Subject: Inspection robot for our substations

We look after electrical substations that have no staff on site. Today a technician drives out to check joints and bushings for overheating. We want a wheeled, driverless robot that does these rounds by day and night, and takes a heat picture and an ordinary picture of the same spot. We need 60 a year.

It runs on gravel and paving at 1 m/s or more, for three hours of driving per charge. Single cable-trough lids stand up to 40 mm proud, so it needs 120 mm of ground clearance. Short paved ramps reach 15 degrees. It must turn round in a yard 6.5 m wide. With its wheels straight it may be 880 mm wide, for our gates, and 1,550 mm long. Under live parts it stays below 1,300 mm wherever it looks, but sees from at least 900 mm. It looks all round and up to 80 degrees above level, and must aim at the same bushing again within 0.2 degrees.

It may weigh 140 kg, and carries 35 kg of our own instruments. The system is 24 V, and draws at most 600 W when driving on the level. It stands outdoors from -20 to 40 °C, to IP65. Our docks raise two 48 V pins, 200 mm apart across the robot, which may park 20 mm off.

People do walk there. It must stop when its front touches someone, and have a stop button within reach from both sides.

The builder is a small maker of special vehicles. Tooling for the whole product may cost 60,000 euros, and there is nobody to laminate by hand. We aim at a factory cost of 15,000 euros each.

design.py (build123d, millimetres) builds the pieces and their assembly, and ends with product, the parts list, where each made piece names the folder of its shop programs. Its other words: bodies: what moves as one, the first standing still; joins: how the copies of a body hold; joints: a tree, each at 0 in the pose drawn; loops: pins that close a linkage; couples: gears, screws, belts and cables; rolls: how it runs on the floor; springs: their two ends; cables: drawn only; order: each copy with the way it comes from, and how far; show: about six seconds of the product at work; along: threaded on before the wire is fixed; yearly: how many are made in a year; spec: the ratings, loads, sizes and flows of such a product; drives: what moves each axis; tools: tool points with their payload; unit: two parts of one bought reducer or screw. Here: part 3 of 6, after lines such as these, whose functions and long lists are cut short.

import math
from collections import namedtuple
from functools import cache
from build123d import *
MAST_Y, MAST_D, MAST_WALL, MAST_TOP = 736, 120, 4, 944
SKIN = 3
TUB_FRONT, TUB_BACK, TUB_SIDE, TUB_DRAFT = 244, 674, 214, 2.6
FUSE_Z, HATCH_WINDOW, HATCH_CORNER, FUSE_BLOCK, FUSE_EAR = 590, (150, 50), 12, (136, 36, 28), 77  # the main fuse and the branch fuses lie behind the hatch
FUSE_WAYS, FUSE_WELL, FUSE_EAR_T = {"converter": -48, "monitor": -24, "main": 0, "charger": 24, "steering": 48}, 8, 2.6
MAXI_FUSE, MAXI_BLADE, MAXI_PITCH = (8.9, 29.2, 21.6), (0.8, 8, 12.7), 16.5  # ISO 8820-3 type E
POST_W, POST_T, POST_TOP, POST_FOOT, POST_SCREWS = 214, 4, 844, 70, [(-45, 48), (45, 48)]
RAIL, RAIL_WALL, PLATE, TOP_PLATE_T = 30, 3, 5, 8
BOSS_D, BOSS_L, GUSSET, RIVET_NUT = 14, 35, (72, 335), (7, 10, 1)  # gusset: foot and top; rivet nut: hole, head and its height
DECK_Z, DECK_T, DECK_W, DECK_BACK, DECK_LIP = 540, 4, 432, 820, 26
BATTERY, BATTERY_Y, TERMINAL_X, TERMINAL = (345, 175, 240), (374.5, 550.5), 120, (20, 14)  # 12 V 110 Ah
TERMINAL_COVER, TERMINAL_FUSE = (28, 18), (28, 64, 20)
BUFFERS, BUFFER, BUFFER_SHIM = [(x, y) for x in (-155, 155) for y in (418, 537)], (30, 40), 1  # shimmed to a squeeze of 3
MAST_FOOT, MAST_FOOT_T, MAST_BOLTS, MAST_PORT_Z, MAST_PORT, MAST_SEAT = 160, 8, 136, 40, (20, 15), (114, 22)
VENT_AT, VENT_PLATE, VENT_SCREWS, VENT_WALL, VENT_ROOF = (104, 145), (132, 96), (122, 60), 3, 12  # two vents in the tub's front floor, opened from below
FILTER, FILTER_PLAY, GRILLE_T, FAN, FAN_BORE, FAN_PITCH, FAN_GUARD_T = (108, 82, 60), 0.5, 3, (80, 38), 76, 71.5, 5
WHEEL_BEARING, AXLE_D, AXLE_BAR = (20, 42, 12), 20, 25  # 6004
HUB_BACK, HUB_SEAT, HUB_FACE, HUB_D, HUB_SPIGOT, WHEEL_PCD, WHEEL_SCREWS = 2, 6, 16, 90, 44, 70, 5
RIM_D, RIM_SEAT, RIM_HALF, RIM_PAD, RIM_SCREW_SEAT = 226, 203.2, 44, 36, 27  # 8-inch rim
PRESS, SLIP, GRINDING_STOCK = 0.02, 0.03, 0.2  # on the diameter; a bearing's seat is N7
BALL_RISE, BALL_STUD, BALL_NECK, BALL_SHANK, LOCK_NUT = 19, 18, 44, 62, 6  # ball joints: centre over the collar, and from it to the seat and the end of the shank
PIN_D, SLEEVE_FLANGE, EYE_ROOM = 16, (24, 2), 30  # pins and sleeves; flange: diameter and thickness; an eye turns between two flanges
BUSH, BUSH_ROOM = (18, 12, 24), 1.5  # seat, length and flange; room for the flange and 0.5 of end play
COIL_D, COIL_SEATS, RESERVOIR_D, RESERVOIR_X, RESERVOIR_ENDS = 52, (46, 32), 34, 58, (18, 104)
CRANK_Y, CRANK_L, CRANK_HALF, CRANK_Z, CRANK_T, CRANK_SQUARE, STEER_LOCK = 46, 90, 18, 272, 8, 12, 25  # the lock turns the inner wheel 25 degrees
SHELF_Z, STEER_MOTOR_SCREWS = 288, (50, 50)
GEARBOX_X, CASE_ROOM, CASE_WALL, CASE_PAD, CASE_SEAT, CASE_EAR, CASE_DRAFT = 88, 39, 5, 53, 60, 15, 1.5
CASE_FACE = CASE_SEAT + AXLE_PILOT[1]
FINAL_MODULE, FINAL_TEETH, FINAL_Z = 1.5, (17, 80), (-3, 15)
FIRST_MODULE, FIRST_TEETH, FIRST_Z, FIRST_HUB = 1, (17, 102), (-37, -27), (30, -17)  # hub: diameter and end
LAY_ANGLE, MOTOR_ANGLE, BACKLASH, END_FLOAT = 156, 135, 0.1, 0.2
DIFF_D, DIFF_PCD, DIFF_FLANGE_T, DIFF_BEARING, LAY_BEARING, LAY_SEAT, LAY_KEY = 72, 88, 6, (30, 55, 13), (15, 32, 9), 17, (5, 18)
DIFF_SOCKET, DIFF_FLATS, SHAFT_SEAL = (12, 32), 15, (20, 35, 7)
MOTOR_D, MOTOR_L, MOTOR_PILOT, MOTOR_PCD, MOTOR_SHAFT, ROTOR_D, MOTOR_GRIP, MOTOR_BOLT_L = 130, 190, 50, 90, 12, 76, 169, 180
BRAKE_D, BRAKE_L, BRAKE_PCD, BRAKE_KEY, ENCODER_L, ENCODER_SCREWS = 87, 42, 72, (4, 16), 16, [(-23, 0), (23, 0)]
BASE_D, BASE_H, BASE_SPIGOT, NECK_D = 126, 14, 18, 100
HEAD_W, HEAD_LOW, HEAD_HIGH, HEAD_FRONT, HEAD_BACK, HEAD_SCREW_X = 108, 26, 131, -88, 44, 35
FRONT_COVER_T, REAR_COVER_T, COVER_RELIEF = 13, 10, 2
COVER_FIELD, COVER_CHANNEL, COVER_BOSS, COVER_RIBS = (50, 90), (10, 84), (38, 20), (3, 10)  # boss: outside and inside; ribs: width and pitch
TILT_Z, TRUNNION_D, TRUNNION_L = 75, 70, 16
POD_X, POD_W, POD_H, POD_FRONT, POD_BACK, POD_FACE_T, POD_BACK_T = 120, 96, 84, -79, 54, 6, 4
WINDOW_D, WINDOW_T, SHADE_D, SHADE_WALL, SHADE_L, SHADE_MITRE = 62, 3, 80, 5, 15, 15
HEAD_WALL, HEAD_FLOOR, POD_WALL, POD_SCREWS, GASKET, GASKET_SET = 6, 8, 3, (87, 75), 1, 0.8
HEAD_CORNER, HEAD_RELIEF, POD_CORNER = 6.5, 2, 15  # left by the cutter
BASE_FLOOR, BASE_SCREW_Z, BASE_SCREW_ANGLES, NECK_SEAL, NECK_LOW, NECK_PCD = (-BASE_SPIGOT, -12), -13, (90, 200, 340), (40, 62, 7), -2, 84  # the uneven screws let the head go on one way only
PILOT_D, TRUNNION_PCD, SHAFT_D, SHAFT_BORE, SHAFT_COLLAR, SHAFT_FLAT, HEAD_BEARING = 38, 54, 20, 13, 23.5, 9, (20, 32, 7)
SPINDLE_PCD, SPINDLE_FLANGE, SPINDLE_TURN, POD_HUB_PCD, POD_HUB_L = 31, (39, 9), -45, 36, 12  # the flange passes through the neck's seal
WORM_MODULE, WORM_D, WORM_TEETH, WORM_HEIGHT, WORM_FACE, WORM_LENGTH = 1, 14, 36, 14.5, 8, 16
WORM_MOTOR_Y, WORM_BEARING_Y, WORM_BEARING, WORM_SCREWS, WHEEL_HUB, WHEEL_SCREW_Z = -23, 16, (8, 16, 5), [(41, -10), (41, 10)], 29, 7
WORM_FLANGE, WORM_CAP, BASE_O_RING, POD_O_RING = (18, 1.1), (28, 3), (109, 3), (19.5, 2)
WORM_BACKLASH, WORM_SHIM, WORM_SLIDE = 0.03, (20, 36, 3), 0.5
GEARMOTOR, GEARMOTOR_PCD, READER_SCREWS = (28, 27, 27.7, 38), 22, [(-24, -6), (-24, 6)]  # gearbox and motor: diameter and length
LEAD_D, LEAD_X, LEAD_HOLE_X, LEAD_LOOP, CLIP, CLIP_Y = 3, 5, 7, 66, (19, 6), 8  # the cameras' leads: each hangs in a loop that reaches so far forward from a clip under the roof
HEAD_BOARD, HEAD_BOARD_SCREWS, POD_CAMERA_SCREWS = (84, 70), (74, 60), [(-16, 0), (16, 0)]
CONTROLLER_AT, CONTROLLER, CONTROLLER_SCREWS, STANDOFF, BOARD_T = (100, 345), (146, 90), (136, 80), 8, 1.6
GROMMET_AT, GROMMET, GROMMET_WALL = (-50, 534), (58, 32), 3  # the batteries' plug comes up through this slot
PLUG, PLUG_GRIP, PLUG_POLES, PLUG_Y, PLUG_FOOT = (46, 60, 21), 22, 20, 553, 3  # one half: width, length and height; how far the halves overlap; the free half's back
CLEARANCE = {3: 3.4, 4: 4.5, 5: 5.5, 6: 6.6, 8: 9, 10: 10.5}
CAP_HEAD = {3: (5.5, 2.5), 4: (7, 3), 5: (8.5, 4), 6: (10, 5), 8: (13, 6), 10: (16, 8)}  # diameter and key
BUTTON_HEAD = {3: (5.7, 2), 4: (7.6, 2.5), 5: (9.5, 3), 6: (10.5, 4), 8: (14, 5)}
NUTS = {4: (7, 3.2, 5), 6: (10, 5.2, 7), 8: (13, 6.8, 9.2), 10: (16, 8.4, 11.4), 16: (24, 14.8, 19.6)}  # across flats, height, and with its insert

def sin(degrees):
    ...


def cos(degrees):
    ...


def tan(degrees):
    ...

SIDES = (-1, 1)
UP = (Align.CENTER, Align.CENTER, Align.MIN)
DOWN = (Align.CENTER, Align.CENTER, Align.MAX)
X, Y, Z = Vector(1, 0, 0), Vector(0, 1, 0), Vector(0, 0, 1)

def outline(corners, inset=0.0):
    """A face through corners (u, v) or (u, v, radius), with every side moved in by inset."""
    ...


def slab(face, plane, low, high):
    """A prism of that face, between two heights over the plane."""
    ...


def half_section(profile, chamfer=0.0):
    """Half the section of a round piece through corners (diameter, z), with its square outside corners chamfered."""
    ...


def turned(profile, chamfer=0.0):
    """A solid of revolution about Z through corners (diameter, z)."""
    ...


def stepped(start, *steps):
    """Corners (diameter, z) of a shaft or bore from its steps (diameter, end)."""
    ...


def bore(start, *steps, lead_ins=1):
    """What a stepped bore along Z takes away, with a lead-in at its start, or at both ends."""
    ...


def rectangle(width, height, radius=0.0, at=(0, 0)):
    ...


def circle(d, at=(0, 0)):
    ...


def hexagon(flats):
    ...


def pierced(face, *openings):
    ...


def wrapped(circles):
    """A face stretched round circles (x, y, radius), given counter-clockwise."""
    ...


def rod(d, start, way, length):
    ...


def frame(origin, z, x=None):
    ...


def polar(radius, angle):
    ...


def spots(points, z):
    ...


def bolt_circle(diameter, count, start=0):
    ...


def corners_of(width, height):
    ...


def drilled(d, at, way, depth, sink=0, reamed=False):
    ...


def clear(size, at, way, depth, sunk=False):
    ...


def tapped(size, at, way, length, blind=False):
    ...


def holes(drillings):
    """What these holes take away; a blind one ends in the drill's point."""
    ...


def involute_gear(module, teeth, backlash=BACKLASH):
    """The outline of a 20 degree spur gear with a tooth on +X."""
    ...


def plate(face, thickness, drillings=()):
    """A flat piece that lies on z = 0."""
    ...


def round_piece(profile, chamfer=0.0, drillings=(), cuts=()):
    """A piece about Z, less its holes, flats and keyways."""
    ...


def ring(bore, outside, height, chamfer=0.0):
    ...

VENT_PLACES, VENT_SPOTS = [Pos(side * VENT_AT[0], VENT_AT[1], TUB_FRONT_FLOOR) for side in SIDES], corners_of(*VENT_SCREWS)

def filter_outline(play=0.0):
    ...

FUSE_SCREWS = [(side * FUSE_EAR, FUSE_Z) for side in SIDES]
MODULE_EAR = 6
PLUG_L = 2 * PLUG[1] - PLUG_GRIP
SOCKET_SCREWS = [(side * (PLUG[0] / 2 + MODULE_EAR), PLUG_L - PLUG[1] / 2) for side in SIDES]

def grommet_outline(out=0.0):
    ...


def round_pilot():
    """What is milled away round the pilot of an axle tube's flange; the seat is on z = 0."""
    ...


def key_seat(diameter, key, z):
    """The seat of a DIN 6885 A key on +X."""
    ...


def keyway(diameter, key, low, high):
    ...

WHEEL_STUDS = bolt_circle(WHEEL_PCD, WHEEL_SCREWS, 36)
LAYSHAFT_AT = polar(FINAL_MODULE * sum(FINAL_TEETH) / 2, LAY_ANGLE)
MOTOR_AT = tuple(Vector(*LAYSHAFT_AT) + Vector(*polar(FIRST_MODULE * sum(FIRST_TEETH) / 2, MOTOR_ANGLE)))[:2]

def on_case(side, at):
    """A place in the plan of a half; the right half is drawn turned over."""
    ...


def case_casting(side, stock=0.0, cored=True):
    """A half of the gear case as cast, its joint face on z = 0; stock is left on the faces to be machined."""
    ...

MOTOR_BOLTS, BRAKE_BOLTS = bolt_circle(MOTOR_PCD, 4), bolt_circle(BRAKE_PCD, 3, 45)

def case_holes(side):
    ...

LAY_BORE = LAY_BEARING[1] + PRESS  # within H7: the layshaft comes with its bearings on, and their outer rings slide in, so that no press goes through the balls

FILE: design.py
def case_bores(side):
    """Where each bore lies, and its steps (diameter, end) from the floor outward."""
    floor = CASE_ROOM + END_FLOAT * (side > 0)
    axle_bore = [(DIFF_BEARING[1] - PRESS, floor + DIFF_BEARING[2]), (DIFF_BEARING[1] - 7, CASE_FACE - SHAFT_SEAL[2]), (SHAFT_SEAL[1], CASE_FACE)]
    lay_bore = [(LAY_BORE, floor + LAY_BEARING[2]), (LAY_BEARING[1] - 5, floor + LAY_BEARING[2] + 1)]
    return [((0, 0), axle_bore), (on_case(side, LAYSHAFT_AT), lay_bore), *[(on_case(side, MOTOR_AT), [(MOTOR_PILOT + SLIP, CASE_PAD)])] * (side < 0)]


def case_half(side):
    with BuildPart() as half:
        add(case_casting(side))
        add([Pos(*at) * bore(CASE_ROOM, *steps, lead_ins=1 + (len(steps) != 2)) for at, steps in case_bores(side)], mode=Mode.SUBTRACT)
        add(Pos(0, 0, CASE_SEAT) * round_pilot(), mode=Mode.SUBTRACT)
        add(holes(case_holes(side)), mode=Mode.SUBTRACT)
    return half.part


def make_left_gear_case():
    return case_half(1)


def make_right_gear_case():
    return case_half(-1)


PINION_Z = (FINAL_Z[0] - 2, FINAL_Z[1] + 2)
FIRST_BORE = (FIRST_Z[0], FIRST_HUB[1])
LAY_END, LAY_KEY_Z = CASE_ROOM + LAY_BEARING[2], sum(FIRST_BORE) / 2
FINAL_GEAR_HOLES = [tapped(6, at, -Z, FINAL_Z[1] - FINAL_Z[0]) for at in spots(bolt_circle(DIFF_PCD, 6), FINAL_Z[1])]
FIRST_GEAR_HOLES = [drilled(22, at, -Z, FIRST_Z[1] - FIRST_Z[0]) for at in spots(bolt_circle(60, 6, 30), FIRST_Z[1])]


LAY_JOURNAL = LAY_BEARING[0] + PRESS / 2  # k6


def make_layshaft(stock=0.0):
    steps = stepped(-LAY_END, (LAY_JOURNAL + stock, -CASE_ROOM), (LAY_SEAT + PRESS + stock, FIRST_HUB[1]), (20, CASE_ROOM), (LAY_JOURNAL + stock, LAY_END))
    with BuildPart() as shaft:
        add(round_piece([(0, -LAY_END), *steps, (0, LAY_END)], 0.4, cuts=[key_seat(LAY_SEAT, LAY_KEY, LAY_KEY_Z)]))
        with BuildSketch(Plane.XY.offset(PINION_Z[0])):
            add(involute_gear(FINAL_MODULE, FINAL_TEETH[0]))
        extrude(amount=PINION_Z[1] - PINION_Z[0])
    return shaft.part


def spur_gear(module, teeth, faces, seat, drillings, cuts=(), hub=None):
    with BuildPart() as gear:
        with BuildSketch(Plane.XY.offset(faces[0])):
            add(involute_gear(module, teeth))
        extrude(amount=faces[1] - faces[0])
        if hub:
            add(rod(hub[0], (0, 0, faces[1]), Z, hub[1] - faces[1]))
        add([bore(faces[0], (seat, hub[1] if hub else faces[1]), lead_ins=2), *holes(drillings), *cuts], mode=Mode.SUBTRACT)
    return gear.part


def make_first_gear(stock=0.0):
    return spur_gear(FIRST_MODULE, FIRST_TEETH[1], FIRST_Z, LAY_SEAT - stock, FIRST_GEAR_HOLES, [keyway(LAY_SEAT, LAY_KEY, *FIRST_BORE)], FIRST_HUB)


def make_final_gear(stock=0.0):
    return spur_gear(FINAL_MODULE, FINAL_TEETH[1], FINAL_Z, DIFF_D + SLIP - stock, FINAL_GEAR_HOLES)


# ================================================================ Pan-tilt head: Z is up from the top of the mast, the cameras look along -Y
FLOOR_Z, SIDE_X, HEAD_MIDDLE = HEAD_LOW + HEAD_FLOOR, HEAD_W / 2 - HEAD_WALL, (HEAD_LOW + HEAD_HIGH) / 2
WORM_X, WORM_LEAD = (WORM_D + WORM_MODULE * WORM_TEETH) / 2, math.pi * WORM_MODULE
WORM_HELIX = math.degrees(math.atan(WORM_MODULE / WORM_D))
WHEEL_TOP = WORM_HEIGHT + WORM_FACE / 2
# a worm set stands on a wall of the housing, its wheel on Z and its worm along Y: its place, the side of X that its worm is on, and the wall
WORM_SETS = {"pan": (frame((0, 0, FLOOR_Z), Z, X), -1, HEAD_FLOOR), "tilt": (frame((SIDE_X, 0, TILT_Z), -X, Z), 1, HEAD_WALL)}
TILT_WALLS = [frame((side * SIDE_X, 0, TILT_Z), X * side, Z) for side in SIDES]


def moved_holes(place, drillings):
    return [h._replace(at=(place * Pos(h.at)).position, way=(place * Pos(h.way)).position - place.position) for h in drillings]


BASE_GROOVE = (-7.5, -3.5)
JOURNAL_D = SHAFT_D - PRESS  # f6: the inner rings slide on, so that no press goes through the balls
HUB_BORE = JOURNAL_D + SLIP
BASE_FIT = MAST_SEAT[0] - 0.1
SPINDLE_SEATS = [clear(4, at, Z, BASE_FLOOR[1] - BASE_FLOOR[0]) for at in spots(bolt_circle(SPINDLE_PCD, 4, 45 + SPINDLE_TURN), BASE_FLOOR[0])]
BASE_HOLES = [*SPINDLE_SEATS, *[tapped(4, (*polar(BASE_FIT / 2, a), BASE_SCREW_Z), (*polar(-1, a), 0), 11, blind=True) for a in BASE_SCREW_ANGLES]]
SPINDLE_HOLES = [tapped(4, at, Z, SPINDLE_FLANGE[1]) for at in spots(bolt_circle(SPINDLE_PCD, 4, 45), BASE_FLOOR[1])]
SPINDLE_FLAT = (FLOOR_Z + WHEEL_SCREW_Z, 6)  # its middle and width


def make_head_base():
    """Four screws from below hold it to the spindle. It draws off downward with its seal, and bares the screws of the neck, the pan worm and its reader."""
    outside = [*stepped(-BASE_SPIGOT, (BASE_FIT, BASE_GROOVE[0]), (BASE_O_RING[0] + 0.4, BASE_GROOVE[1]), (BASE_FIT, 0), (BASE_D, BASE_H - 4)), (BASE_D - 8, BASE_H)]
    inside = stepped(BASE_FLOOR[0], (SHAFT_COLLAR + SLIP, BASE_FLOOR[1]), (NECK_SEAL[1] - 6, BASE_H - NECK_SEAL[2]), (NECK_SEAL[1], BASE_H))
    return round_piece(outside + inside[::-1], 0.5, BASE_HOLES)


def flat(middle, width):
    """The flat on +Y for a set screw."""
    return slab(rectangle(30, 10, at=(0, SHAFT_FLAT + 5)), Plane.XY, middle - width / 2, middle + width / 2)


def make_pan_spindle():
    (low, seat), top = BASE_FLOOR, FLOOR_Z + WHEEL_TOP
    steps = stepped(low, (SHAFT_COLLAR, seat), (SPINDLE_FLANGE[0], seat + SPINDLE_FLANGE[1]), (SHAFT_COLLAR, NECK_LOW), (JOURNAL_D, top))
    return round_piece([(SHAFT_BORE, low), *steps, (SHAFT_BORE, top)], 0.5, SPINDLE_HOLES, [flat(*SPINDLE_FLAT)])


def counterbored(points, mouth, way, depth, grip):
    """M4 holes whose screw heads are sunk; the heads' seats come first."""
    return [*[clear(4, Vector(*at, mouth) + way * (depth - grip), way, grip) for at in points], *[drilled(8, (*at, mouth), way, depth - grip) for at in points]]


NECK_T = HEAD_LOW - BASE_H - 1
NECK_HOLES = [*counterbored(bolt_circle(NECK_PCD, 4, 45), BASE_H + 1, Z, NECK_T, 5),
              *[drilled(d, (-x, y, BASE_H + 1), Z, NECK_T) for d, points in ((10.5, WORM_SCREWS), (7.5, READER_SCREWS)) for x, y in points]]  # the screws of the pan worm's bracket and reader pass through these
TRUNNION_HOLES = counterbored(bolt_circle(TRUNNION_PCD, 4, 45), HEAD_WALL + TRUNNION_L, -Z, TRUNNION_L, 10.5)

def make_neck():
    _, seat, width = HEAD_BEARING
    outside = stepped(NECK_LOW, (NECK_SEAL[0], BASE_H + 1), (NECK_D, HEAD_LOW), (PILOT_D - SLIP, FLOOR_Z))
    inside = stepped(NECK_LOW, (seat - PRESS, NECK_LOW + width), (seat - 3, FLOOR_Z - width), (seat - PRESS, FLOOR_Z))
    return round_piece(outside + inside[::-1], 0.5, NECK_HOLES)


def make_pan_spacer():
    """Stands between the inner rings of the pan bearings."""
    return ring(SHAFT_D + 0.2, SHAFT_COLLAR, FLOOR_Z - NECK_LOW - 2 * HEAD_BEARING[2], 0.3)


def make_trunnion():
    end = HEAD_WALL + TRUNNION_L
    outside = stepped(0, (PILOT_D - SLIP, HEAD_WALL), (TRUNNION_D, end))
    inside = stepped(0, (HEAD_BEARING[1] - PRESS, HEAD_BEARING[2]), (HEAD_BEARING[1] - 3, end - SHAFT_SEAL[2]), (SHAFT_SEAL[1], end))
    return round_piece(outside + inside[::-1], 0.5, TRUNNION_HOLES)


def set_holes(points, hole):
    """Holes from outside in the walls that the worm sets stand on; hole gives one from its mouth and the wall's thickness."""
    return [h for place, hand, wall in WORM_SETS.values() for h in moved_holes(place, [hole(Vector(hand * x, y, -wall), wall) for x, y in points])]


BRACKET_SINK = (9.5 + 2 * WORM_SLIDE, 3.4)
BRACKET_SEATS = set_holes(WORM_SCREWS, lambda at, wall: drilled(4 + 2 * WORM_SLIDE, at + Z * BRACKET_SINK[1], Z, wall - BRACKET_SINK[1]))
BRACKET_SINKS = set_holes(WORM_SCREWS, lambda at, wall: drilled(BRACKET_SINK[0], at, Z, BRACKET_SINK[1]))
READER_SEATS = set_holes(READER_SCREWS, lambda at, wall: clear(3, at, Z, wall, sunk=True))
COVER_SCREWS = corners_of(2 * HEAD_SCREW_X, HEAD_HIGH - HEAD_LOW - HEAD_FLOOR)
HEAD_HOUSING_HOLES = [*BRACKET_SEATS, *BRACKET_SINKS, *READER_SEATS, *[tapped(4, at, Z, HEAD_FLOOR) for at in spots(bolt_circle(NECK_PCD, 4, 45), HEAD_LOW)],
                      *[h for wall in TILT_WALLS for h in moved_holes(wall, [tapped(4, at, -Z, HEAD_WALL) for at in spots(bolt_circle(TRUNNION_PCD, 4, 45), HEAD_WALL)])],
                      *[tapped(4, (x, y, HEAD_MIDDLE + z), Y * way, 13, blind=True) for x, z in COVER_SCREWS for y, way in ((HEAD_FRONT, 1), (HEAD_BACK, -1))]]


def head_outline():
    return rectangle(HEAD_W, HEAD_HIGH - HEAD_LOW, 6)


def head_room(radius):
    return rectangle(2 * SIDE_X, HEAD_HIGH - HEAD_LOW - 2 * HEAD_FLOOR, radius)


def head_hollow():
    """The cutter runs on into two corners, which leaves the seats of the worm brackets flat."""
    x, z = SIDE_X - HEAD_CORNER, (HEAD_HIGH - HEAD_LOW) / 2 - HEAD_FLOOR - HEAD_CORNER
    reliefs = [[(-x, -z), (-x - HEAD_RELIEF, -z)], [(x, z), (x, z + HEAD_RELIEF)]]
    return (head_room(HEAD_CORNER) + [wrapped([(*at, HEAD_CORNER) for at in ends]) for ends in reliefs]).face()


def make_head_housing():
    with BuildPart() as housing:
        with BuildSketch(Plane((0, HEAD_BACK, HEAD_MIDDLE), x_dir=X, z_dir=-Y)):
            add(pierced(head_outline(), head_hollow()))
        extrude(amount=HEAD_BACK - HEAD_FRONT)
        for wall, thickness in ((frame((0, 0, FLOOR_Z), -Z), HEAD_FLOOR), *[(w, HEAD_WALL) for w in TILT_WALLS]):
            add(wall * Pos(0, 0, thickness) * Rot(180, 0, 0) * bore(0, (PILOT_D, thickness)), mode=Mode.SUBTRACT)
        add(holes(HEAD_HOUSING_HOLES), mode=Mode.SUBTRACT)
    return housing.part


def cover_holes(points, thickness):
    return [clear(4, at, -Z, thickness) for at in spots(points, thickness)]


FRONT_COVER_HOLES = cover_holes(COVER_SCREWS, FRONT_COVER_T)
REAR_COVER_HOLES = [*cover_holes(COVER_SCREWS, REAR_COVER_T), *[tapped(3, at, Z, 6, blind=True) for at in spots(corners_of(*HEAD_BOARD_SCREWS), 0)]]


def make_front_cover():
    """Its face has a sunk field with a ring boss on two ribs, and a channel between each pair of screws."""
    with BuildPart() as cover:
        extrude(head_outline(), amount=FRONT_COVER_T)
        extrude(head_room(5), amount=FRONT_COVER_T - 5, mode=Mode.SUBTRACT)
        with BuildSketch(Plane.XY.offset(FRONT_COVER_T)) as relief:
            Rectangle(*COVER_FIELD)
            Circle(COVER_BOSS[0] / 2, mode=Mode.SUBTRACT)
            with GridLocations(COVER_RIBS[1], 0, 2, 1):
                Rectangle(COVER_RIBS[0], COVER_FIELD[1], mode=Mode.SUBTRACT)
            fillet([v for v in relief.vertices() if v.Y], 2.5)
            Circle(COVER_BOSS[1] / 2)
            with GridLocations(2 * HEAD_SCREW_X, 0, 2, 1):
                SlotOverall(*COVER_CHANNEL[::-1], rotation=90)
        extrude(amount=-COVER_RELIEF, mode=Mode.SUBTRACT)
        add(holes(FRONT_COVER_HOLES), mode=Mode.SUBTRACT)
    return cover.part


def make_rear_cover():
    with BuildPart() as cover:
        extrude(head_outline(), amount=REAR_COVER_T)
        with BuildSketch():
            add(head_room(5))
            with Locations(corners_of(*HEAD_BOARD_SCREWS)):  # bosses for the driver board
                Circle(4, mode=Mode.SUBTRACT)
        extrude(amount=REAR_COVER_T - 4, mode=Mode.SUBTRACT)
        add(holes(REAR_COVER_HOLES), mode=Mode.SUBTRACT)
    return cover.part


def make_head_gasket():
    return plate(pierced(head_outline(), head_room(5), *[circle(CLEARANCE[4], at) for at in COVER_SCREWS]), GASKET)


POD_WALL_X = POD_X - POD_W / 2 + POD_WALL  # inside the wall that faces the housing
TILT_END = POD_WALL_X + POD_HUB_L
TILT_FLATS = [(SIDE_X - WHEEL_SCREW_Z, 6), *[(side * (TILT_END - POD_HUB_L / 2), 6) for side in SIDES]]
TILT_SHAFT_HOLES = [drilled(10, (-SHAFT_D / 2, 0, side * LEAD_HOLE_X), X, 6) for side in SIDES]  # one for each camera's lead; they look up in the middle of the range


def make_tilt_shaft():
    steps = stepped(-TILT_END, (JOURNAL_D, -SIDE_X), (SHAFT_COLLAR, 6 - SIDE_X), (JOURNAL_D, TILT_END))
    return round_piece([(SHAFT_BORE, -TILT_END), *steps, (SHAFT_BORE, TILT_END)], 0.5, TILT_SHAFT_HOLES, [flat(*f) for f in TILT_FLATS])


BRACKET_H, BRACKET_WALL, BRACKET_BACK, BRACKET_END = 2 * WORM_HEIGHT, 5, (WORM_X + 12, SIDE_X - WORM_SHIM[2]), WORM_BEARING_Y + WORM_BEARING[2]
BRACKET_EDGE = 1
GEARMOTOR_SCREWS, WORM_CAP_SCREWS = bolt_circle(GEARMOTOR_PCD, 4, 45), bolt_circle(GEARMOTOR_PCD, 2, 90)
WORM_AXIS = frame((WORM_X, 0, WORM_HEIGHT), Y, X)
GEARMOTOR_HOLES = moved_holes(WORM_AXIS, [clear(3, at, -Z, BRACKET_WALL) for at in spots(GEARMOTOR_SCREWS, WORM_MOTOR_Y + BRACKET_WALL)])
BRACKET_HOLES = [*[tapped(4, at, Z * way, 11, blind=True) for z, way in ((0, 1), (BRACKET_H, -1)) for at in spots(WORM_SCREWS, z)], *GEARMOTOR_HOLES,
                 *moved_holes(WORM_AXIS, [drilled(WORM_BEARING[1], (0, 0, BRACKET_END), -Z, BRACKET_END - WORM_MOTOR_Y, reamed=True),
                                          *[tapped(3, at, -Z, WORM_BEARING[2]) for at in spots(WORM_CAP_SCREWS, BRACKET_END)],
                                          *[clear(3, at, -Z, WORM_BEARING[2]) for at in spots(GEARMOTOR_SCREWS, BRACKET_END)]])]  # the last four pass the key


def make_worm_bracket():
    """One bore, reamed through both cheeks, centres the motor's boss and the worm's bearing."""
    inner, (web, back), cheek = WORM_X - 12, BRACKET_BACK, WORM_MOTOR_Y + BRACKET_WALL
    with BuildPart() as bracket:
        with BuildSketch():
            add(outline([(inner, WORM_MOTOR_Y), (back, WORM_MOTOR_Y), (back, BRACKET_END), (inner, BRACKET_END), (inner, WORM_BEARING_Y), (web, WORM_BEARING_Y), (web, cheek), (inner, cheek)]))
        extrude(amount=BRACKET_H)
        chamfer(bracket.faces().sort_by(Axis.X)[-1].edges(), BRACKET_EDGE)
        add(holes(BRACKET_HOLES), mode=Mode.SUBTRACT)
    return bracket.part


WORM_CAP_HOLES = [clear(3, at, -Z, WORM_CAP[1]) for at in spots(WORM_CAP_SCREWS, WORM_CAP[1])]


def make_worm_cap():
    """Traps the flange of the worm's bearing, which takes the thrust both ways."""
    (diameter, height), (flange, lip) = WORM_CAP, WORM_FLANGE
    return round_piece([(diameter, 0), (diameter, height), *stepped(0, (flange + 0.2, lip), (WORM_BEARING[1] - 3, height))[::-1]], 0.2, WORM_CAP_HOLES)


WORM_SHOULDER = WORM_BEARING_Y + WORM_FLANGE[1]
WORM_END = WORM_SHOULDER + WORM_BEARING[2] - 0.3  # a screw and washer in this end clamp the bearing
WORM_START, WORM_HUB, WORM_SCREW_Y = WORM_MOTOR_Y + BRACKET_WALL + 0.5, WORM_D - 2.6 * WORM_MODULE, -13
WORM_TIP, WORM_ROOT, WORM_BORE = WORM_D + 1.8 * WORM_MODULE, WORM_D - 2.4 * WORM_MODULE, (6, WORM_MOTOR_Y + 17)
WORM_HOLES = [tapped(3, (WORM_HUB / 2, 0, WORM_SCREW_Y), -X, WORM_HUB / 2 - 2), tapped(4, (0, 0, WORM_END), -Z, 8.5, blind=True)]
WORM_GAP = lambda d: WORM_LEAD / 2 + (d - WORM_D) * tan(20)


def worm_blank(stock=0.0):
    steps = stepped(WORM_START, (WORM_HUB, -WORM_LENGTH / 2), (WORM_TIP, WORM_LENGTH / 2), (WORM_HUB - 1, WORM_SHOULDER), (WORM_BEARING[0] + stock, WORM_END))
    return round_piece([(0, WORM_BORE[1]), (WORM_BORE[0] + SLIP, WORM_BORE[1]), (WORM_BORE[0] + SLIP, WORM_START), *steps, (0, WORM_END)], 0.3)


def make_worm():
    """Single start, right-handed, about Z; a gap lies on -X at z = 0."""
    gap = outline([(d / 2, way * WORM_GAP(d) / 2) for d, way in ((WORM_ROOT, -1), (WORM_TIP + 0.4, -1), (WORM_TIP + 0.4, 1), (WORM_ROOT, 1))])
    turn = Solid.sweep(Plane.XZ * gap, Wire([Edge.make_helix(WORM_LEAD, WORM_LEAD, WORM_D / 2)]), is_frenet=True)
    with BuildPart() as worm:
        add(worm_blank())
        for k in range(-4, 3):
            add(Pos(0, 0, (k + 0.5) * WORM_LEAD) * turn, mode=Mode.SUBTRACT)
        add(holes(WORM_HOLES), mode=Mode.SUBTRACT)
    return worm.part


WHEEL_HOLES = [tapped(4, (0, WHEEL_HUB / 2, WHEEL_SCREW_Z), -Y, WHEEL_HUB / 2 - SHAFT_FLAT)]


def make_worm_wheel():
    twist = math.degrees(WORM_FACE * tan(WORM_HELIX) / (WORM_MODULE * WORM_TEETH / 2))
    teeth = Pos(0, 0, WHEEL_TOP - WORM_FACE) * Rot(0, 0, -twist / 2) * involute_gear(WORM_MODULE, WORM_TEETH, WORM_BACKLASH)
    with BuildPart() as wheel:
        add(turned([(0, 0), *stepped(0, (SHAFT_COLLAR, 0.5), (WHEEL_HUB, WHEEL_TOP - WORM_FACE)), (0, WHEEL_TOP - WORM_FACE)]))
        add(Solid.extrude_linear_with_rotation(teeth, (0, 0, WHEEL_TOP - WORM_FACE), Z * WORM_FACE, twist))
        add([bore(0, (HUB_BORE, WHEEL_TOP), lead_ins=2), *holes(WHEEL_HOLES)], mode=Mode.SUBTRACT)
    return wheel.part


POD_HUB_D, POD_HUB_SCREWS = POD_HUB_PCD + 10, bolt_circle(POD_HUB_PCD, 4, 45)
POD_HUB_HOLES = [*[tapped(4, at, Z, POD_HUB_L) for at in spots(POD_HUB_SCREWS, 0)], tapped(4, (0, POD_HUB_D / 2, POD_HUB_L / 2), -Y, POD_HUB_D / 2 - SHAFT_FLAT)]


def make_pod_hub():
    """Its bevel squeezes an O-ring against the shaft and the pod's wall."""
    bevel = 1.35 * POD_O_RING[1]
    return round_piece([(HUB_BORE, bevel), (HUB_BORE + 2 * bevel, 0), (POD_HUB_D, 0), (POD_HUB_D, POD_HUB_L), (HUB_BORE, POD_HUB_L)], 0.5, POD_HUB_HOLES)


POD_L, POD_PORTS = POD_BACK - POD_FRONT, corners_of(*POD_SCREWS)
POD_SEAT_HOLES = [clear(4, (-POD_W / 2, a, POD_BACK + b), X, POD_WALL, sunk=True) for a, b in POD_HUB_SCREWS]
POD_HOLES = [*POD_SEAT_HOLES, drilled(SHAFT_D + 0.2, (-POD_W / 2, 0, POD_BACK), X, POD_WALL), *[tapped(4, at, Z * way, 11, blind=True) for z, way in ((0, 1), (POD_L, -1)) for at in spots(POD_PORTS, z)]]


def pod_outline():
    return rectangle(POD_W, POD_H, 5)


def pod_room():
    return rectangle(POD_W - 2 * POD_WALL, POD_H - 2 * POD_WALL, POD_CORNER)


def make_pod():
    """A sleeve with its back on z = 0, tapped in its thick corners; its hub is screwed to the wall on -X."""
    return plate(pierced(pod_outline(), pod_room()), POD_L, POD_HOLES)


POD_FACE_HOLES = cover_holes(POD_PORTS, POD_FACE_T)
POD_CAMERA_HOLES = [clear(3, at, -Z, POD_BACK_T) for at in spots(POD_CAMERA_SCREWS, POD_BACK_T)]
POD_BACK_HOLES = [*cover_holes(POD_PORTS, POD_BACK_T), *POD_CAMERA_HOLES]
SHADE_BORE = SHADE_D - 2 * SHADE_WALL


def make_pod_face():
    with BuildPart() as face:
        extrude(pod_outline(), amount=POD_FACE_T)
        extrude(circle(SHADE_BORE - 0.3), amount=POD_FACE_T + WINDOW_T)
        add(bore(0, (WINDOW_D - 6, POD_FACE_T), (WINDOW_D + 0.2, POD_FACE_T + WINDOW_T), lead_ins=0), mode=Mode.SUBTRACT)
        add(holes(POD_FACE_HOLES), mode=Mode.SUBTRACT)
    return face.part


def make_pod_back():
    return plate(pod_outline(), POD_BACK_T, POD_BACK_HOLES)


def make_pod_gasket():
    return plate(pierced(pod_outline(), pod_room(), *[circle(CLEARANCE[4], at) for at in POD_PORTS]), GASKET)


def make_sunshade():
    with BuildPart() as shade:
        extrude(pierced(circle(SHADE_D), circle(SHADE_BORE)), amount=2 * SHADE_L)
        split(bisect_by=Plane((0, 0, SHADE_L), z_dir=(0, sin(SHADE_MITRE), -cos(SHADE_MITRE))))
    return shade.part


# ================================================================ Bought parts
def hex_prism(flats, low, high):
    return slab(hexagon(flats), Plane.XY, low, high)


@cache
def make_screw(standard, size, length):
    """Its origin is on the face that bears on the work, and its shank points to -Z."""
    cap, button = CAP_HEAD[size], BUTTON_HEAD.get(size, CAP_HEAD[size])
    head, key = {"ISO4762": ([(size, 0), (cap[0], 0), (cap[0], 0.9 * size), (cap[0] - 0.2 * size, size)], cap[1]),
                 "ISO7380": ([(size, 0), (button[0], 0), (button[0], 0.08 * size), (0.87 * button[0], 0.27 * size), (0.5 * button[0], 0.55 * size)], button[1]),
                 "ISO10642": ([(size, -0.62 * size), (2.24 * size, 0)], button[1]), "ISO4026": ([(size, 0)], size / 2)}[standard]
    top = head[-1][1]
    return round_piece([(0, -length), (0.8 * size, -length), (size, 0.1 * size - length), *head, (0, top)], cuts=[hex_prism(key, top - 0.4 * size, top)])


def make_tapping_screw():
    return round_piece([(0, -9.5), (0.6, -9.5), (2.9, -7.2), (2.9, 0), (5.5, 0), (5.5, 1.4), (3.6, 2.4), (0, 2.4)])


def make_plain_nut(size, flats, height):
    return plate(pierced(hexagon(flats), circle(size)), height)


def make_lock_nut(size):
    flats, height, top = NUTS[size]
    with BuildPart() as nut:
        add(make_plain_nut(size, flats, height))
        add(turned([(size, height), (0.94 * flats, height), (0.8 * flats, top), (size, top)]))
    return nut.part


def make_key(key):
    width, length = key
    with BuildPart() as piece:
        with BuildSketch():
            SlotOverall(length, width)
        extrude(amount=width)
        chamfer(piece.faces().sort_by(Axis.Z)[0].edges() + piece.faces().sort_by(Axis.Z)[-1].edges(), 0.3)
    return piece.part


def make_bearing_ring(bearing, inner, flange=None, sealed=False):
    # the balls of a sealed bearing are drawn as one band on its inner ring
    bore_d, outside, width = bearing
    race = bore_d + 0.32 * (outside - bore_d)
    band = lambda play: stepped(0, (race + play, (width - play) / 2 - 2), (race + 4 + play, (width + play) / 2 + 2), (race + play, width))
    if sealed:
        return round_piece([(bore_d, 0), *band(0), (bore_d, width)] if inner else [*band(0.1)[::-1], (outside, 0), (outside, width)], 0.3)
    if flange and not inner:
        return round_piece([(race + 0.1, 0), *stepped(0, (outside, width - flange[1]), (flange[0], width)), (race + 0.1, width)], 0.2)
    return ring(bore_d, race, width) if inner else ring(race + 0.1, outside, width, 0.3)


def make_o_ring(size):
    bore_d, cord = size
    with BuildPart() as seal:
        Torus((bore_d + cord) / 2, cord / 2)
    return seal.part


def make_rivet_nut():
    # drawn without the bulge that it gets when it is set
    hole, head, height = RIVET_NUT
    return round_piece([*stepped(-12, (hole - 0.1, 0), (head, height)), *stepped(-12, (5, -6.5), (5.6, height))[::-1]])


def make_lip_seal(shaft, outside, width):
    """Its open side is up."""
    r, room = shaft / 2, (outside - shaft) / 2
    case = [(0.93, 0), (1, 0.1), (1, 0.9), (0.93, 1), (0.76, 1), (0.72, 0.95), (0.72, 0.28)]
    lip = [(0.3, 0.28), (0.25, 0.42), (0.3, 0.56), (0.3, 0.76), (0.36, 0.8), (0.36, 0.88), (0.3, 0.95), (0.23, 0.95), (0, 0.72), (0.205, 0.28), (0.22, 0)]
    with BuildPart() as seal:
        with BuildSketch(Plane.XZ):
            add(outline([*[(r + a * room, b * width) for a, b in case], *[(r + a * width, b * width) for a, b in lip]]))
            with Locations((r + 0.34 * width, 0.66 * width)):  # the garter spring
                Circle(0.07 * width)
        revolve(axis=Axis.Z)
    return seal.part


def make_bush():
    (seat, length, flange), inside = BUSH, PIN_D + 0.08
    return round_piece([(inside, 1 - length), *stepped(1 - length, (seat + 0.05, 0), (flange, 1)), (inside, 1)])


def make_rim():
    """Cast five-spoke rim, 8 inches, about Z."""
    barrel, hub = RIM_SEAT - 8, HUB_D + 4
    with BuildPart() as rim:
        with BuildSketch(Plane.XZ):
            add(half_section([(HUB_SPIGOT, HUB_FACE), (hub, HUB_FACE), (hub + 16, 26), (barrel, 26), (barrel, -RIM_HALF - 3), (RIM_D, -RIM_HALF - 3), (RIM_D, -RIM_HALF), (RIM_SEAT, -RIM_HALF),
                              (RIM_SEAT, RIM_HALF), (RIM_D, RIM_HALF), (RIM_D, RIM_HALF + 3), (RIM_D - 16, RIM_HALF + 3, 2), (barrel - 2, RIM_PAD - 2), (hub + 8, RIM_PAD + 3), (hub, RIM_PAD), (HUB_SPIGOT, RIM_PAD)]))
        revolve(axis=Axis.Z)
        with BuildSketch():
            with PolarLocations(0, WHEEL_SCREWS):
                add(outline([(47, -18, 8), (79, -42, 6), (98, 0, 70), (79, 42, 6), (47, 18, 8)]))
        extrude(amount=RIM_HALF - 2, mode=Mode.SUBTRACT)
        add(rod(8, (barrel / 2 + 1, 0, 30), (-0.8, 0, 0.6), 30))  # the valve
        add(holes([*RIM_HOLES, *[drilled(16, at, -Z, RIM_PAD - RIM_SCREW_SEAT) for at in spots(WHEEL_STUDS, RIM_PAD)]]), mode=Mode.SUBTRACT)
    return rim.part


RIM_HOLES = [clear(8, at, -Z, RIM_SCREW_SEAT - HUB_FACE) for at in spots(WHEEL_STUDS, RIM_SCREW_SEAT)]


def make_ball_stud(joint):
    """The ball of a right-angle ball joint, with its boot, collar and M10 stud on -Z."""
    with BuildPart() as stud:
        Sphere(joint.ball / 2)
        add(turned([(0, -BALL_RISE - BALL_STUD), *stepped(-BALL_RISE - BALL_STUD, (10, -BALL_RISE), (13, 4 - BALL_RISE)), (18, 5 - BALL_RISE), (16, 8 - BALL_RISE), (joint.ball / 2, 10 - BALL_RISE), (joint.ball / 2, -5), (0, -5)]))
        add(hex_prism(14, -BALL_RISE, 4 - BALL_RISE))
    return stud.part


def make_ball_socket(joint):
    """Its threaded shank points to -X."""
    ball, lip, shank, _ = joint
    with BuildPart() as socket:
        add(turned([(0, -lip), (ball + 4, -lip), (ball + 9, 0), (ball + 9, ball / 2 + 0.5, 3), (14, ball / 2 + 3.5), (0, ball / 2 + 3.5)]))
        add(Rot(0, -90, 0) * turned([(0, ball / 2 + 2), (shank, ball / 2 + 2), (shank, BALL_SHANK), (0, BALL_SHANK)]))
        Sphere(ball / 2 + 0.05, mode=Mode.SUBTRACT)
    return socket.part


# A coil-over damper: Z runs from its top eye to its bottom one, and the reservoir lies on +X
PISTON = (110, 120)


def damper_eye(z):
    """Its bush turns on a pair of sleeves."""
    bush = PIN_D + 0.06
    return frame((0, 0.2 - EYE_ROOM / 2, z), Y) * turned([(bush, 0), (26, 0), (26, EYE_ROOM - 0.4), (bush, EYE_ROOM - 0.4)], 1)


def make_damper_body(length, stroke):
    seat, end, (bump, droop) = COIL_SEATS[0], length - COIL_SEATS[1] - stroke[0] - 16, stroke
    with BuildPart() as body:
        add(turned([(0, 9), (18, 9), (26, 18), *stepped(34, (32, seat - 6), (COIL_D + 2, seat), (32, end)), *stepped(PISTON[0] - bump, (26.2, PISTON[1] + droop), (12.2, end))[::-1], (0, PISTON[0] - bump)]))
        add([damper_eye(0), rod(16, (0, 0, RESERVOIR_ENDS[0] + 11), X, RESERVOIR_X - RESERVOIR_D / 2)])
    return body.part


def make_damper_rod(length):
    seat = length - COIL_SEATS[1]
    with BuildPart() as piston_rod:
        add([turned([(0, PISTON[0]), *stepped(PISTON[0], (26, PISTON[1]), (12, seat), (COIL_D + 2, seat + 5), (18, length - 9)), (0, length - 9)]), damper_eye(length)])
    return piston_rod.part


def make_reservoir():
    low, high = RESERVOIR_ENDS
    return round_piece([(0, low), (RESERVOIR_D, low, 4), (RESERVOIR_D, high, 4), (12, high), (12, high + 6), (0, high + 6)])


def make_coil(length, wire, turns):
    height, radius = length - sum(COIL_SEATS) - wire, (COIL_D - wire) / 2
    with BuildPart() as coil:
        with BuildLine() as path:
            Helix(height / turns, height, radius, center=(0, 0, COIL_SEATS[0] + wire / 2))
        with BuildSketch(Plane(path.line @ 0, z_dir=path.line % 0)):
            Circle(wire / 2)
        sweep(path=path.line, is_frenet=True)
    return coil.part


STEER_SQUARE = (CRANK_Z + 0.5 - SHELF_Z - PLATE, CRANK_Z + CRANK_T - SHELF_Z - PLATE)
STEER_MOTOR_HOLES = [tapped(6, at, Z, 12, blind=True) for at in spots(corners_of(*STEER_MOTOR_SCREWS), 0)]
STEER_SHAFT_HOLES = [tapped(6, (0, 0, STEER_SQUARE[0]), Z, 16, blind=True)]


def make_steering_motor():
    """Worm gear case on z = 0, with the motor can toward -Y and the encoder on top."""
    with BuildPart() as motor:
        with BuildSketch():
            RectangleRounded(72, 72, 10)
        extrude(amount=50)
        add([rod(56, (-22, -36, 30), -Y, 88), rod(36, (0, 0, 50), Z, 16)])
        add([bore(0, (18.1, 20), (24.1, 30), lead_ins=0), *holes(STEER_MOTOR_HOLES)], mode=Mode.SUBTRACT)
    return motor.part


def make_steering_shaft():
    with BuildPart() as shaft:
        add([turned([(0, STEER_SQUARE[1]), *stepped(STEER_SQUARE[1], (18, 20.05), (24, 29.95)), (0, 29.95)]), slab(rectangle(CRANK_SQUARE, CRANK_SQUARE), Plane.XY, *STEER_SQUARE)])
        add(holes(STEER_SHAFT_HOLES), mode=Mode.SUBTRACT)
    return shaft.part


DIFF_BOLT_HOLES = [clear(6, at, -Z, DIFF_FLANGE_T) for at in spots(bolt_circle(DIFF_PCD, 6), FINAL_Z[1] + DIFF_FLANGE_T)]


def make_differential():
    journal, body, (low, high) = CASE_ROOM + DIFF_BEARING[2], 24, DIFF_SOCKET
    outside = stepped(-journal, (DIFF_BEARING[0] + PRESS / 2, -CASE_ROOM), (37, -body), (DIFF_D, FINAL_Z[1]), (DIFF_PCD + 14, FINAL_Z[1] + DIFF_FLANGE_T), (DIFF_D, body), (37, CASE_ROOM), (DIFF_BEARING[0] + PRESS / 2, journal))
    inside = stepped(-journal, (AXLE_D + 1, -high - 0.1), (28.1, 0.1 - low), (16, low - 0.1), (28.1, high + 0.1), (AXLE_D + 1, journal))
    return round_piece(outside + inside[::-1], 0.5, DIFF_BOLT_HOLES)


def make_side_gear():
    """Only its hub is drawn, with the two flats that take the half shaft."""
    with BuildPart() as gear:
        with BuildSketch(Plane.XY.offset(DIFF_SOCKET[0])):
            add(pierced(circle(28), (circle(AXLE_D + 0.1) & rectangle(DIFF_FLATS + 0.1, 30)).face()))
        extrude(amount=DIFF_SOCKET[1] - DIFF_SOCKET[0])
    return gear.part


# The traction motor, its brake and its encoder: Z runs from the motor's face to its tail
MOTOR_BOLT_HOLES = [clear(6, at, -Z, MOTOR_GRIP) for at in spots(MOTOR_BOLTS, MOTOR_GRIP)]  # its through bolts are driven from the tail
MOTOR_TAIL_HOLES = [tapped(4, at, -Z, 12, blind=True) for at in spots(BRAKE_BOLTS, MOTOR_L)]
BRAKE_END, BRAKE_KEY_Z = MOTOR_L + BRAKE_L, MOTOR_L + 10
BRAKE_BOLT_HOLES = [clear(4, at, -Z, BRAKE_L) for at in spots(BRAKE_BOLTS, BRAKE_END)]
BRAKE_TAPPED = [tapped(3, at, -Z, 8, blind=True) for at in spots(ENCODER_SCREWS, BRAKE_END)]
ENCODER_HOLES = [clear(3, at, -Z, 2) for at in spots(ENCODER_SCREWS, BRAKE_END + 2)]


def make_traction_motor():
    inside = stepped(-3, (MOTOR_SHAFT + 0.1, 20), (ROTOR_D + 0.2, MOTOR_L - 20), (MOTOR_SHAFT + 0.1, MOTOR_L))
    sinks = [rod(11, h.at, Z, MOTOR_L - MOTOR_GRIP) for h in MOTOR_BOLT_HOLES]
    return round_piece(stepped(-3, (MOTOR_PILOT, 0), (MOTOR_D, MOTOR_L)) + inside[::-1], 1, MOTOR_BOLT_HOLES + MOTOR_TAIL_HOLES, sinks)


def make_traction_rotor():
    """Its pinion is cut on the shaft."""
    start = -CASE_PAD - FIRST_Z[1] - 1
    with BuildPart() as rotor:
        add(turned([(0, start), *stepped(start, (MOTOR_SHAFT, 20.1), (ROTOR_D, MOTOR_L - 20.1), (MOTOR_SHAFT, BRAKE_END + 6)), (0, BRAKE_END + 6)]))
        with BuildSketch(Plane.XY.offset(start)):
            add(involute_gear(FIRST_MODULE, FIRST_TEETH[0]))
        extrude(amount=FIRST_Z[1] - FIRST_Z[0] + 2)
        add(key_seat(MOTOR_SHAFT, BRAKE_KEY, BRAKE_KEY_Z), mode=Mode.SUBTRACT)
    return rotor.part


def make_brake():
    # its hand-release lever is left off
    inside = stepped(MOTOR_L, (MOTOR_SHAFT + 10, MOTOR_L + 5), (60.4, MOTOR_L + 12), (MOTOR_SHAFT + 10, BRAKE_END))
    return round_piece(stepped(MOTOR_L, (BRAKE_D, BRAKE_END)) + inside[::-1], 0.5, BRAKE_BOLT_HOLES + BRAKE_TAPPED)


def make_brake_disc():
    seat, low, high = MOTOR_SHAFT - PRESS / 2, MOTOR_L + 1, MOTOR_L + 19
    return round_piece([(seat, low), *stepped(low, (20, MOTOR_L + 5.1), (60, MOTOR_L + 11.9), (20, high)), (seat, high)], cuts=[keyway(MOTOR_SHAFT, BRAKE_KEY, low, high)])


def make_motor_encoder():
    outside = stepped(BRAKE_END, (54, BRAKE_END + 2), (36, BRAKE_END + ENCODER_L))
    return round_piece([(0, BRAKE_END + 7), (MOTOR_SHAFT + 2, BRAKE_END + 7), (MOTOR_SHAFT + 2, BRAKE_END), *outside, (0, BRAKE_END + ENCODER_L)], 0.5, ENCODER_HOLES)


def make_battery():
    with BuildPart() as battery:
        with BuildSketch():
            RectangleRounded(*BATTERY[:2], 8)
        extrude(amount=BATTERY[2])
        with Locations([(side * TERMINAL_X, 0, BATTERY[2]) for side in SIDES]):
            Cylinder(TERMINAL[0] / 2, TERMINAL[1], align=UP)
    return battery.part


def make_terminal_cover():
    """A rubber cap; the lead leaves through its spout on +X."""
    (diameter, height), (post, top) = TERMINAL_COVER, TERMINAL
    with BuildPart() as cover:
        add([turned([(0, 0), (diameter, 0), (diameter, height, 3), (0, height)]), rod(12, (0, 0, top / 2), X, diameter)])
        add([rod(post - 0.4, (0, 0, 0), Z, top), rod(7.5, (0, 0, top / 2), X, diameter)], mode=Mode.SUBTRACT)
    return cover.part


def make_terminal_fuse():
    """Its clamp grips the post inside its insulating case, which runs to +Y."""
    width, length, height = TERMINAL_FUSE
    with BuildPart() as fuse:
        with BuildSketch():
            add(rectangle(width, length, 6, (0, (length - width) / 2)))
        extrude(amount=height)
        Cylinder(TERMINAL[0] / 2, TERMINAL[1], align=UP, mode=Mode.SUBTRACT)
    return fuse.part


# The halves of the batteries' plug lie along Y, with the free half's back on y = 0
SOCKET_HOLES = [clear(4, at, -Z, 2) for at in spots(SOCKET_SCREWS, 2)]


def plug_nose():
    width, length, height = PLUG
    return slab(rectangle(width - 6, PLUG_GRIP, at=(0, length - PLUG_GRIP / 2)), Plane.XY, PLUG_FOOT + 3, PLUG_FOOT + height - 3)


def make_battery_plug():
    width, length, height = PLUG
    with BuildPart() as plug:
        with BuildSketch(Plane.XY.offset(PLUG_FOOT)):
            add(rectangle(width, length - PLUG_GRIP, 2, (0, (length - PLUG_GRIP) / 2)))
        extrude(amount=height)
        add(plug_nose())
    return plug.part

def make_battery_socket():
    width, length, height = PLUG
    with BuildPart() as socket:
        extrude(rectangle(width + 4 * MODULE_EAR, 16, 4, (0, SOCKET_SCREWS[0][1])), amount=2)
        extrude(rectangle(width, length, 2, (0, PLUG_L - length / 2)), amount=PLUG_FOOT + height)
        add([plug_nose(), *holes(SOCKET_HOLES)], mode=Mode.SUBTRACT)
    return socket.part


def make_buffer():
    diameter, length = BUFFER
    return round_piece([(0, -length), *stepped(-length, (diameter, 0), (8, 20)), (0, 20)], 1)


def module_holes(size):
    return [clear(4, (0, side * (size[1] / 2 + MODULE_EAR), 2), -Z, 2) for side in SIDES]


def make_module(size):
    """A cased electrical unit with two ears, and a row of sockets on top."""
    length, width, height = size
    with BuildPart() as module:
        with BuildSketch():
            RectangleRounded(16, width + 4 * MODULE_EAR, 4)
        extrude(amount=2)
        with BuildSketch():
            RectangleRounded(length, width, 3)
        extrude(amount=height - 6)
        Box(length - 12, 12, height, align=UP)
        add(holes(module_holes(size)), mode=Mode.SUBTRACT)
    return module.part


FUSE_BLOCK_HOLES = [clear(4, (x, 0, POST_T + FUSE_EAR_T), -Z, FUSE_EAR_T) for x, _ in FUSE_SCREWS]


def make_fuse_block():
    """Its ways face -Z, through the post; its ears lie on the post's back. The four small fuses are drawn as part of it."""
    length, height, depth = FUSE_BLOCK
    with BuildPart() as block:
        with BuildSketch():
            RectangleRounded(length, height, 2)
        extrude(amount=depth)
        with BuildSketch(Plane.XY.offset(POST_T)):
            RectangleRounded(2 * FUSE_EAR + 14, 16, 4)
        extrude(amount=FUSE_EAR_T)
        with BuildSketch():
            RectangleRounded(length - 6, height - 6, 2)
            with Locations([(x, 0) for way, x in FUSE_WAYS.items() if way != "main"]):
                Rectangle(5, 19, mode=Mode.SUBTRACT)
        extrude(amount=FUSE_WELL, mode=Mode.SUBTRACT)
        with BuildSketch(Plane.XY.offset(FUSE_WELL)):
            with GridLocations(0, MAXI_PITCH, 1, 2):
                Rectangle(*MAXI_BLADE[:2])
        extrude(amount=MAXI_BLADE[2] + 1, mode=Mode.SUBTRACT)
        add(holes(FUSE_BLOCK_HOLES), mode=Mode.SUBTRACT)
    return block.part


def make_main_fuse():
    """Its blades point to +Z."""
    with BuildPart() as fuse:
        Box(*MAXI_FUSE, align=DOWN)
        with GridLocations(0, MAXI_PITCH, 1, 2):
            Box(*MAXI_BLADE, align=UP)
    return fuse.part


FAN_SPOTS = corners_of(FAN_PITCH, FAN_PITCH)
FILTER_TOP = FILTER[2] - SKIN  # over the inside of the tub's floor
FILTER_HOLES = [*[tapped(4, at, -Z, 8) for at in spots(FAN_SPOTS, FILTER_TOP + VENT_ROOF)], *[tapped(4, at, Z, 12, blind=True) for at in spots(VENT_SPOTS, 0)]]
GRILLE_HOLES = [clear(4, at, -Z, GRILLE_T) for at in spots(VENT_SPOTS, GRILLE_T)]
FAN_HOLES = [clear(4, at, -Z, FAN[1]) for at in spots(FAN_SPOTS, FAN[1])]


def guard_slots():
    with BuildSketch() as slots:
        with GridLocations(9.5, 0, 8, 1):
            Rectangle(8, FAN_BORE)
        Circle(FAN_BORE / 2 - 2, mode=Mode.INTERSECT)
    return slots.sketch


def make_filter_frame():
    """A box that is open below; the cartridge seals on the ledge under its roof, which has a finger guard."""
    with BuildPart() as vent:
        extrude(rectangle(*VENT_PLATE, 8), amount=VENT_WALL)
        with BuildSketch():
            with Locations(VENT_SPOTS):
                Circle(5)
        extrude(amount=18)
        extrude(filter_outline(FILTER_PLAY + VENT_WALL), amount=FILTER_TOP + VENT_ROOF)
        extrude(filter_outline(FILTER_PLAY), amount=FILTER_TOP, mode=Mode.SUBTRACT)
        with BuildSketch():
            add(filter_outline(-4))
            with Locations(FAN_SPOTS):
                Circle(5, mode=Mode.SUBTRACT)
        extrude(amount=FILTER_TOP + VENT_ROOF - 2, mode=Mode.SUBTRACT)
        extrude(guard_slots(), amount=FILTER_TOP + VENT_ROOF, mode=Mode.SUBTRACT)
        add(holes(FILTER_HOLES), mode=Mode.SUBTRACT)
    return vent.part


def make_filter_mat():
    # its 34 pleats, 56 deep and 78 long, and the squeezed seal on its top rim are drawn as one block
    return plate(filter_outline(), FILTER[2])


def make_filter_grille():
    """Holds the cartridge up against its ledge; 6400 mm2 are open."""
    with BuildPart() as grille:
        with BuildSketch():
            RectangleRounded(*VENT_PLATE, 8)
            with GridLocations(11.5, 0, 9, 1):
                RectangleRounded(9.5, FILTER[1] - 6, 2, mode=Mode.SUBTRACT)
        extrude(amount=GRILLE_T)
        add(holes(GRILLE_HOLES), mode=Mode.SUBTRACT)
    return grille.part


def make_fan():
    # its blades are left off
    size, height = FAN
    with BuildPart() as fan:
        with BuildSketch():
            RectangleRounded(size, size, 4)
            Circle(FAN_BORE / 2, mode=Mode.SUBTRACT)
        extrude(amount=height)
        with Locations((0, 0, height)):
            Cylinder(16, height - 3, align=DOWN)
            Box(size - 2, 4, 3, align=DOWN)
            Box(4, size - 2, 3, align=DOWN)
        add(holes(FAN_HOLES), mode=Mode.SUBTRACT)
    return fan.part


FAN_GUARD_HOLES = [clear(4, at, -Z, FAN_GUARD_T) for at in spots(FAN_SPOTS, FAN_GUARD_T)]


def make_fan_guard():
    with BuildPart() as guard:
        with BuildSketch():
            RectangleRounded(FAN[0], FAN[0], 4)
        extrude(amount=FAN_GUARD_T)
        extrude(guard_slots(), amount=FAN_GUARD_T, mode=Mode.SUBTRACT)
        add(holes(FAN_GUARD_HOLES), mode=Mode.SUBTRACT)
    return guard.part


def make_standoff():
    with BuildPart() as standoff:
        add([hex_prism(5.5, 0, STANDOFF), rod(3, (0, 0, 0), -Z, 6)])
        add(rod(3, (0, 0, STANDOFF), -Z, 6), mode=Mode.SUBTRACT)
    return standoff.part


def make_clinch_nut():
    return round_piece([(5, -0.9), *stepped(-0.9, (6.4, 0), (8.7, 2)), (5, 2)])


def make_gland():
    with BuildPart() as gland:
        add([turned([(10, -8), *stepped(-8, (16, 0), (15.2, 5.5), (21.2, 20)), (15.2, 25), (10, 25)]), slab(pierced(hexagon(19), circle(10)), Plane.XY, 0, 3.5)])
    return gland.part


def make_grommet():
    with BuildPart() as grommet:
        for out, low, high in ((1, -2, 0), (0, 0, DECK_T), (2, DECK_T, DECK_T + 2)):
            add(slab(pierced(grommet_outline(out), grommet_outline(-GROMMET_WALL)), Plane.XY, low, high))
    return grommet.part


def make_mast_grommet():
    """It takes the curve of the mast's wall."""
    (seat, hole), bore_d = MAST_PORT, MAST_D - 2 * MAST_WALL
    along = lambda d: rod(d, (0, 0, MAST_PORT_Z), -Y, MAST_D)
    with BuildPart() as grommet:
        for inside, outside, d in ((bore_d - 4, bore_d, seat + 2), (bore_d, MAST_D, seat), (MAST_D, MAST_D + 4, seat + 5)):
            add(ring(inside, outside, 2 * MAST_PORT_Z) & along(d))
        add(along(hole), mode=Mode.SUBTRACT)
    return grommet.part


def make_stop_button():
    # its contact blocks, 20 x 38, which clip on behind the nut, are drawn as more of the barrel
    return round_piece([(0, -47), *stepped(-47, (22, 0), (29.5, 11), (22, 20)), (40, 24), (40, 35, 3), (0, 39)])


TAIL_WALL = SKIN * (1 + tan(TUB_DRAFT))
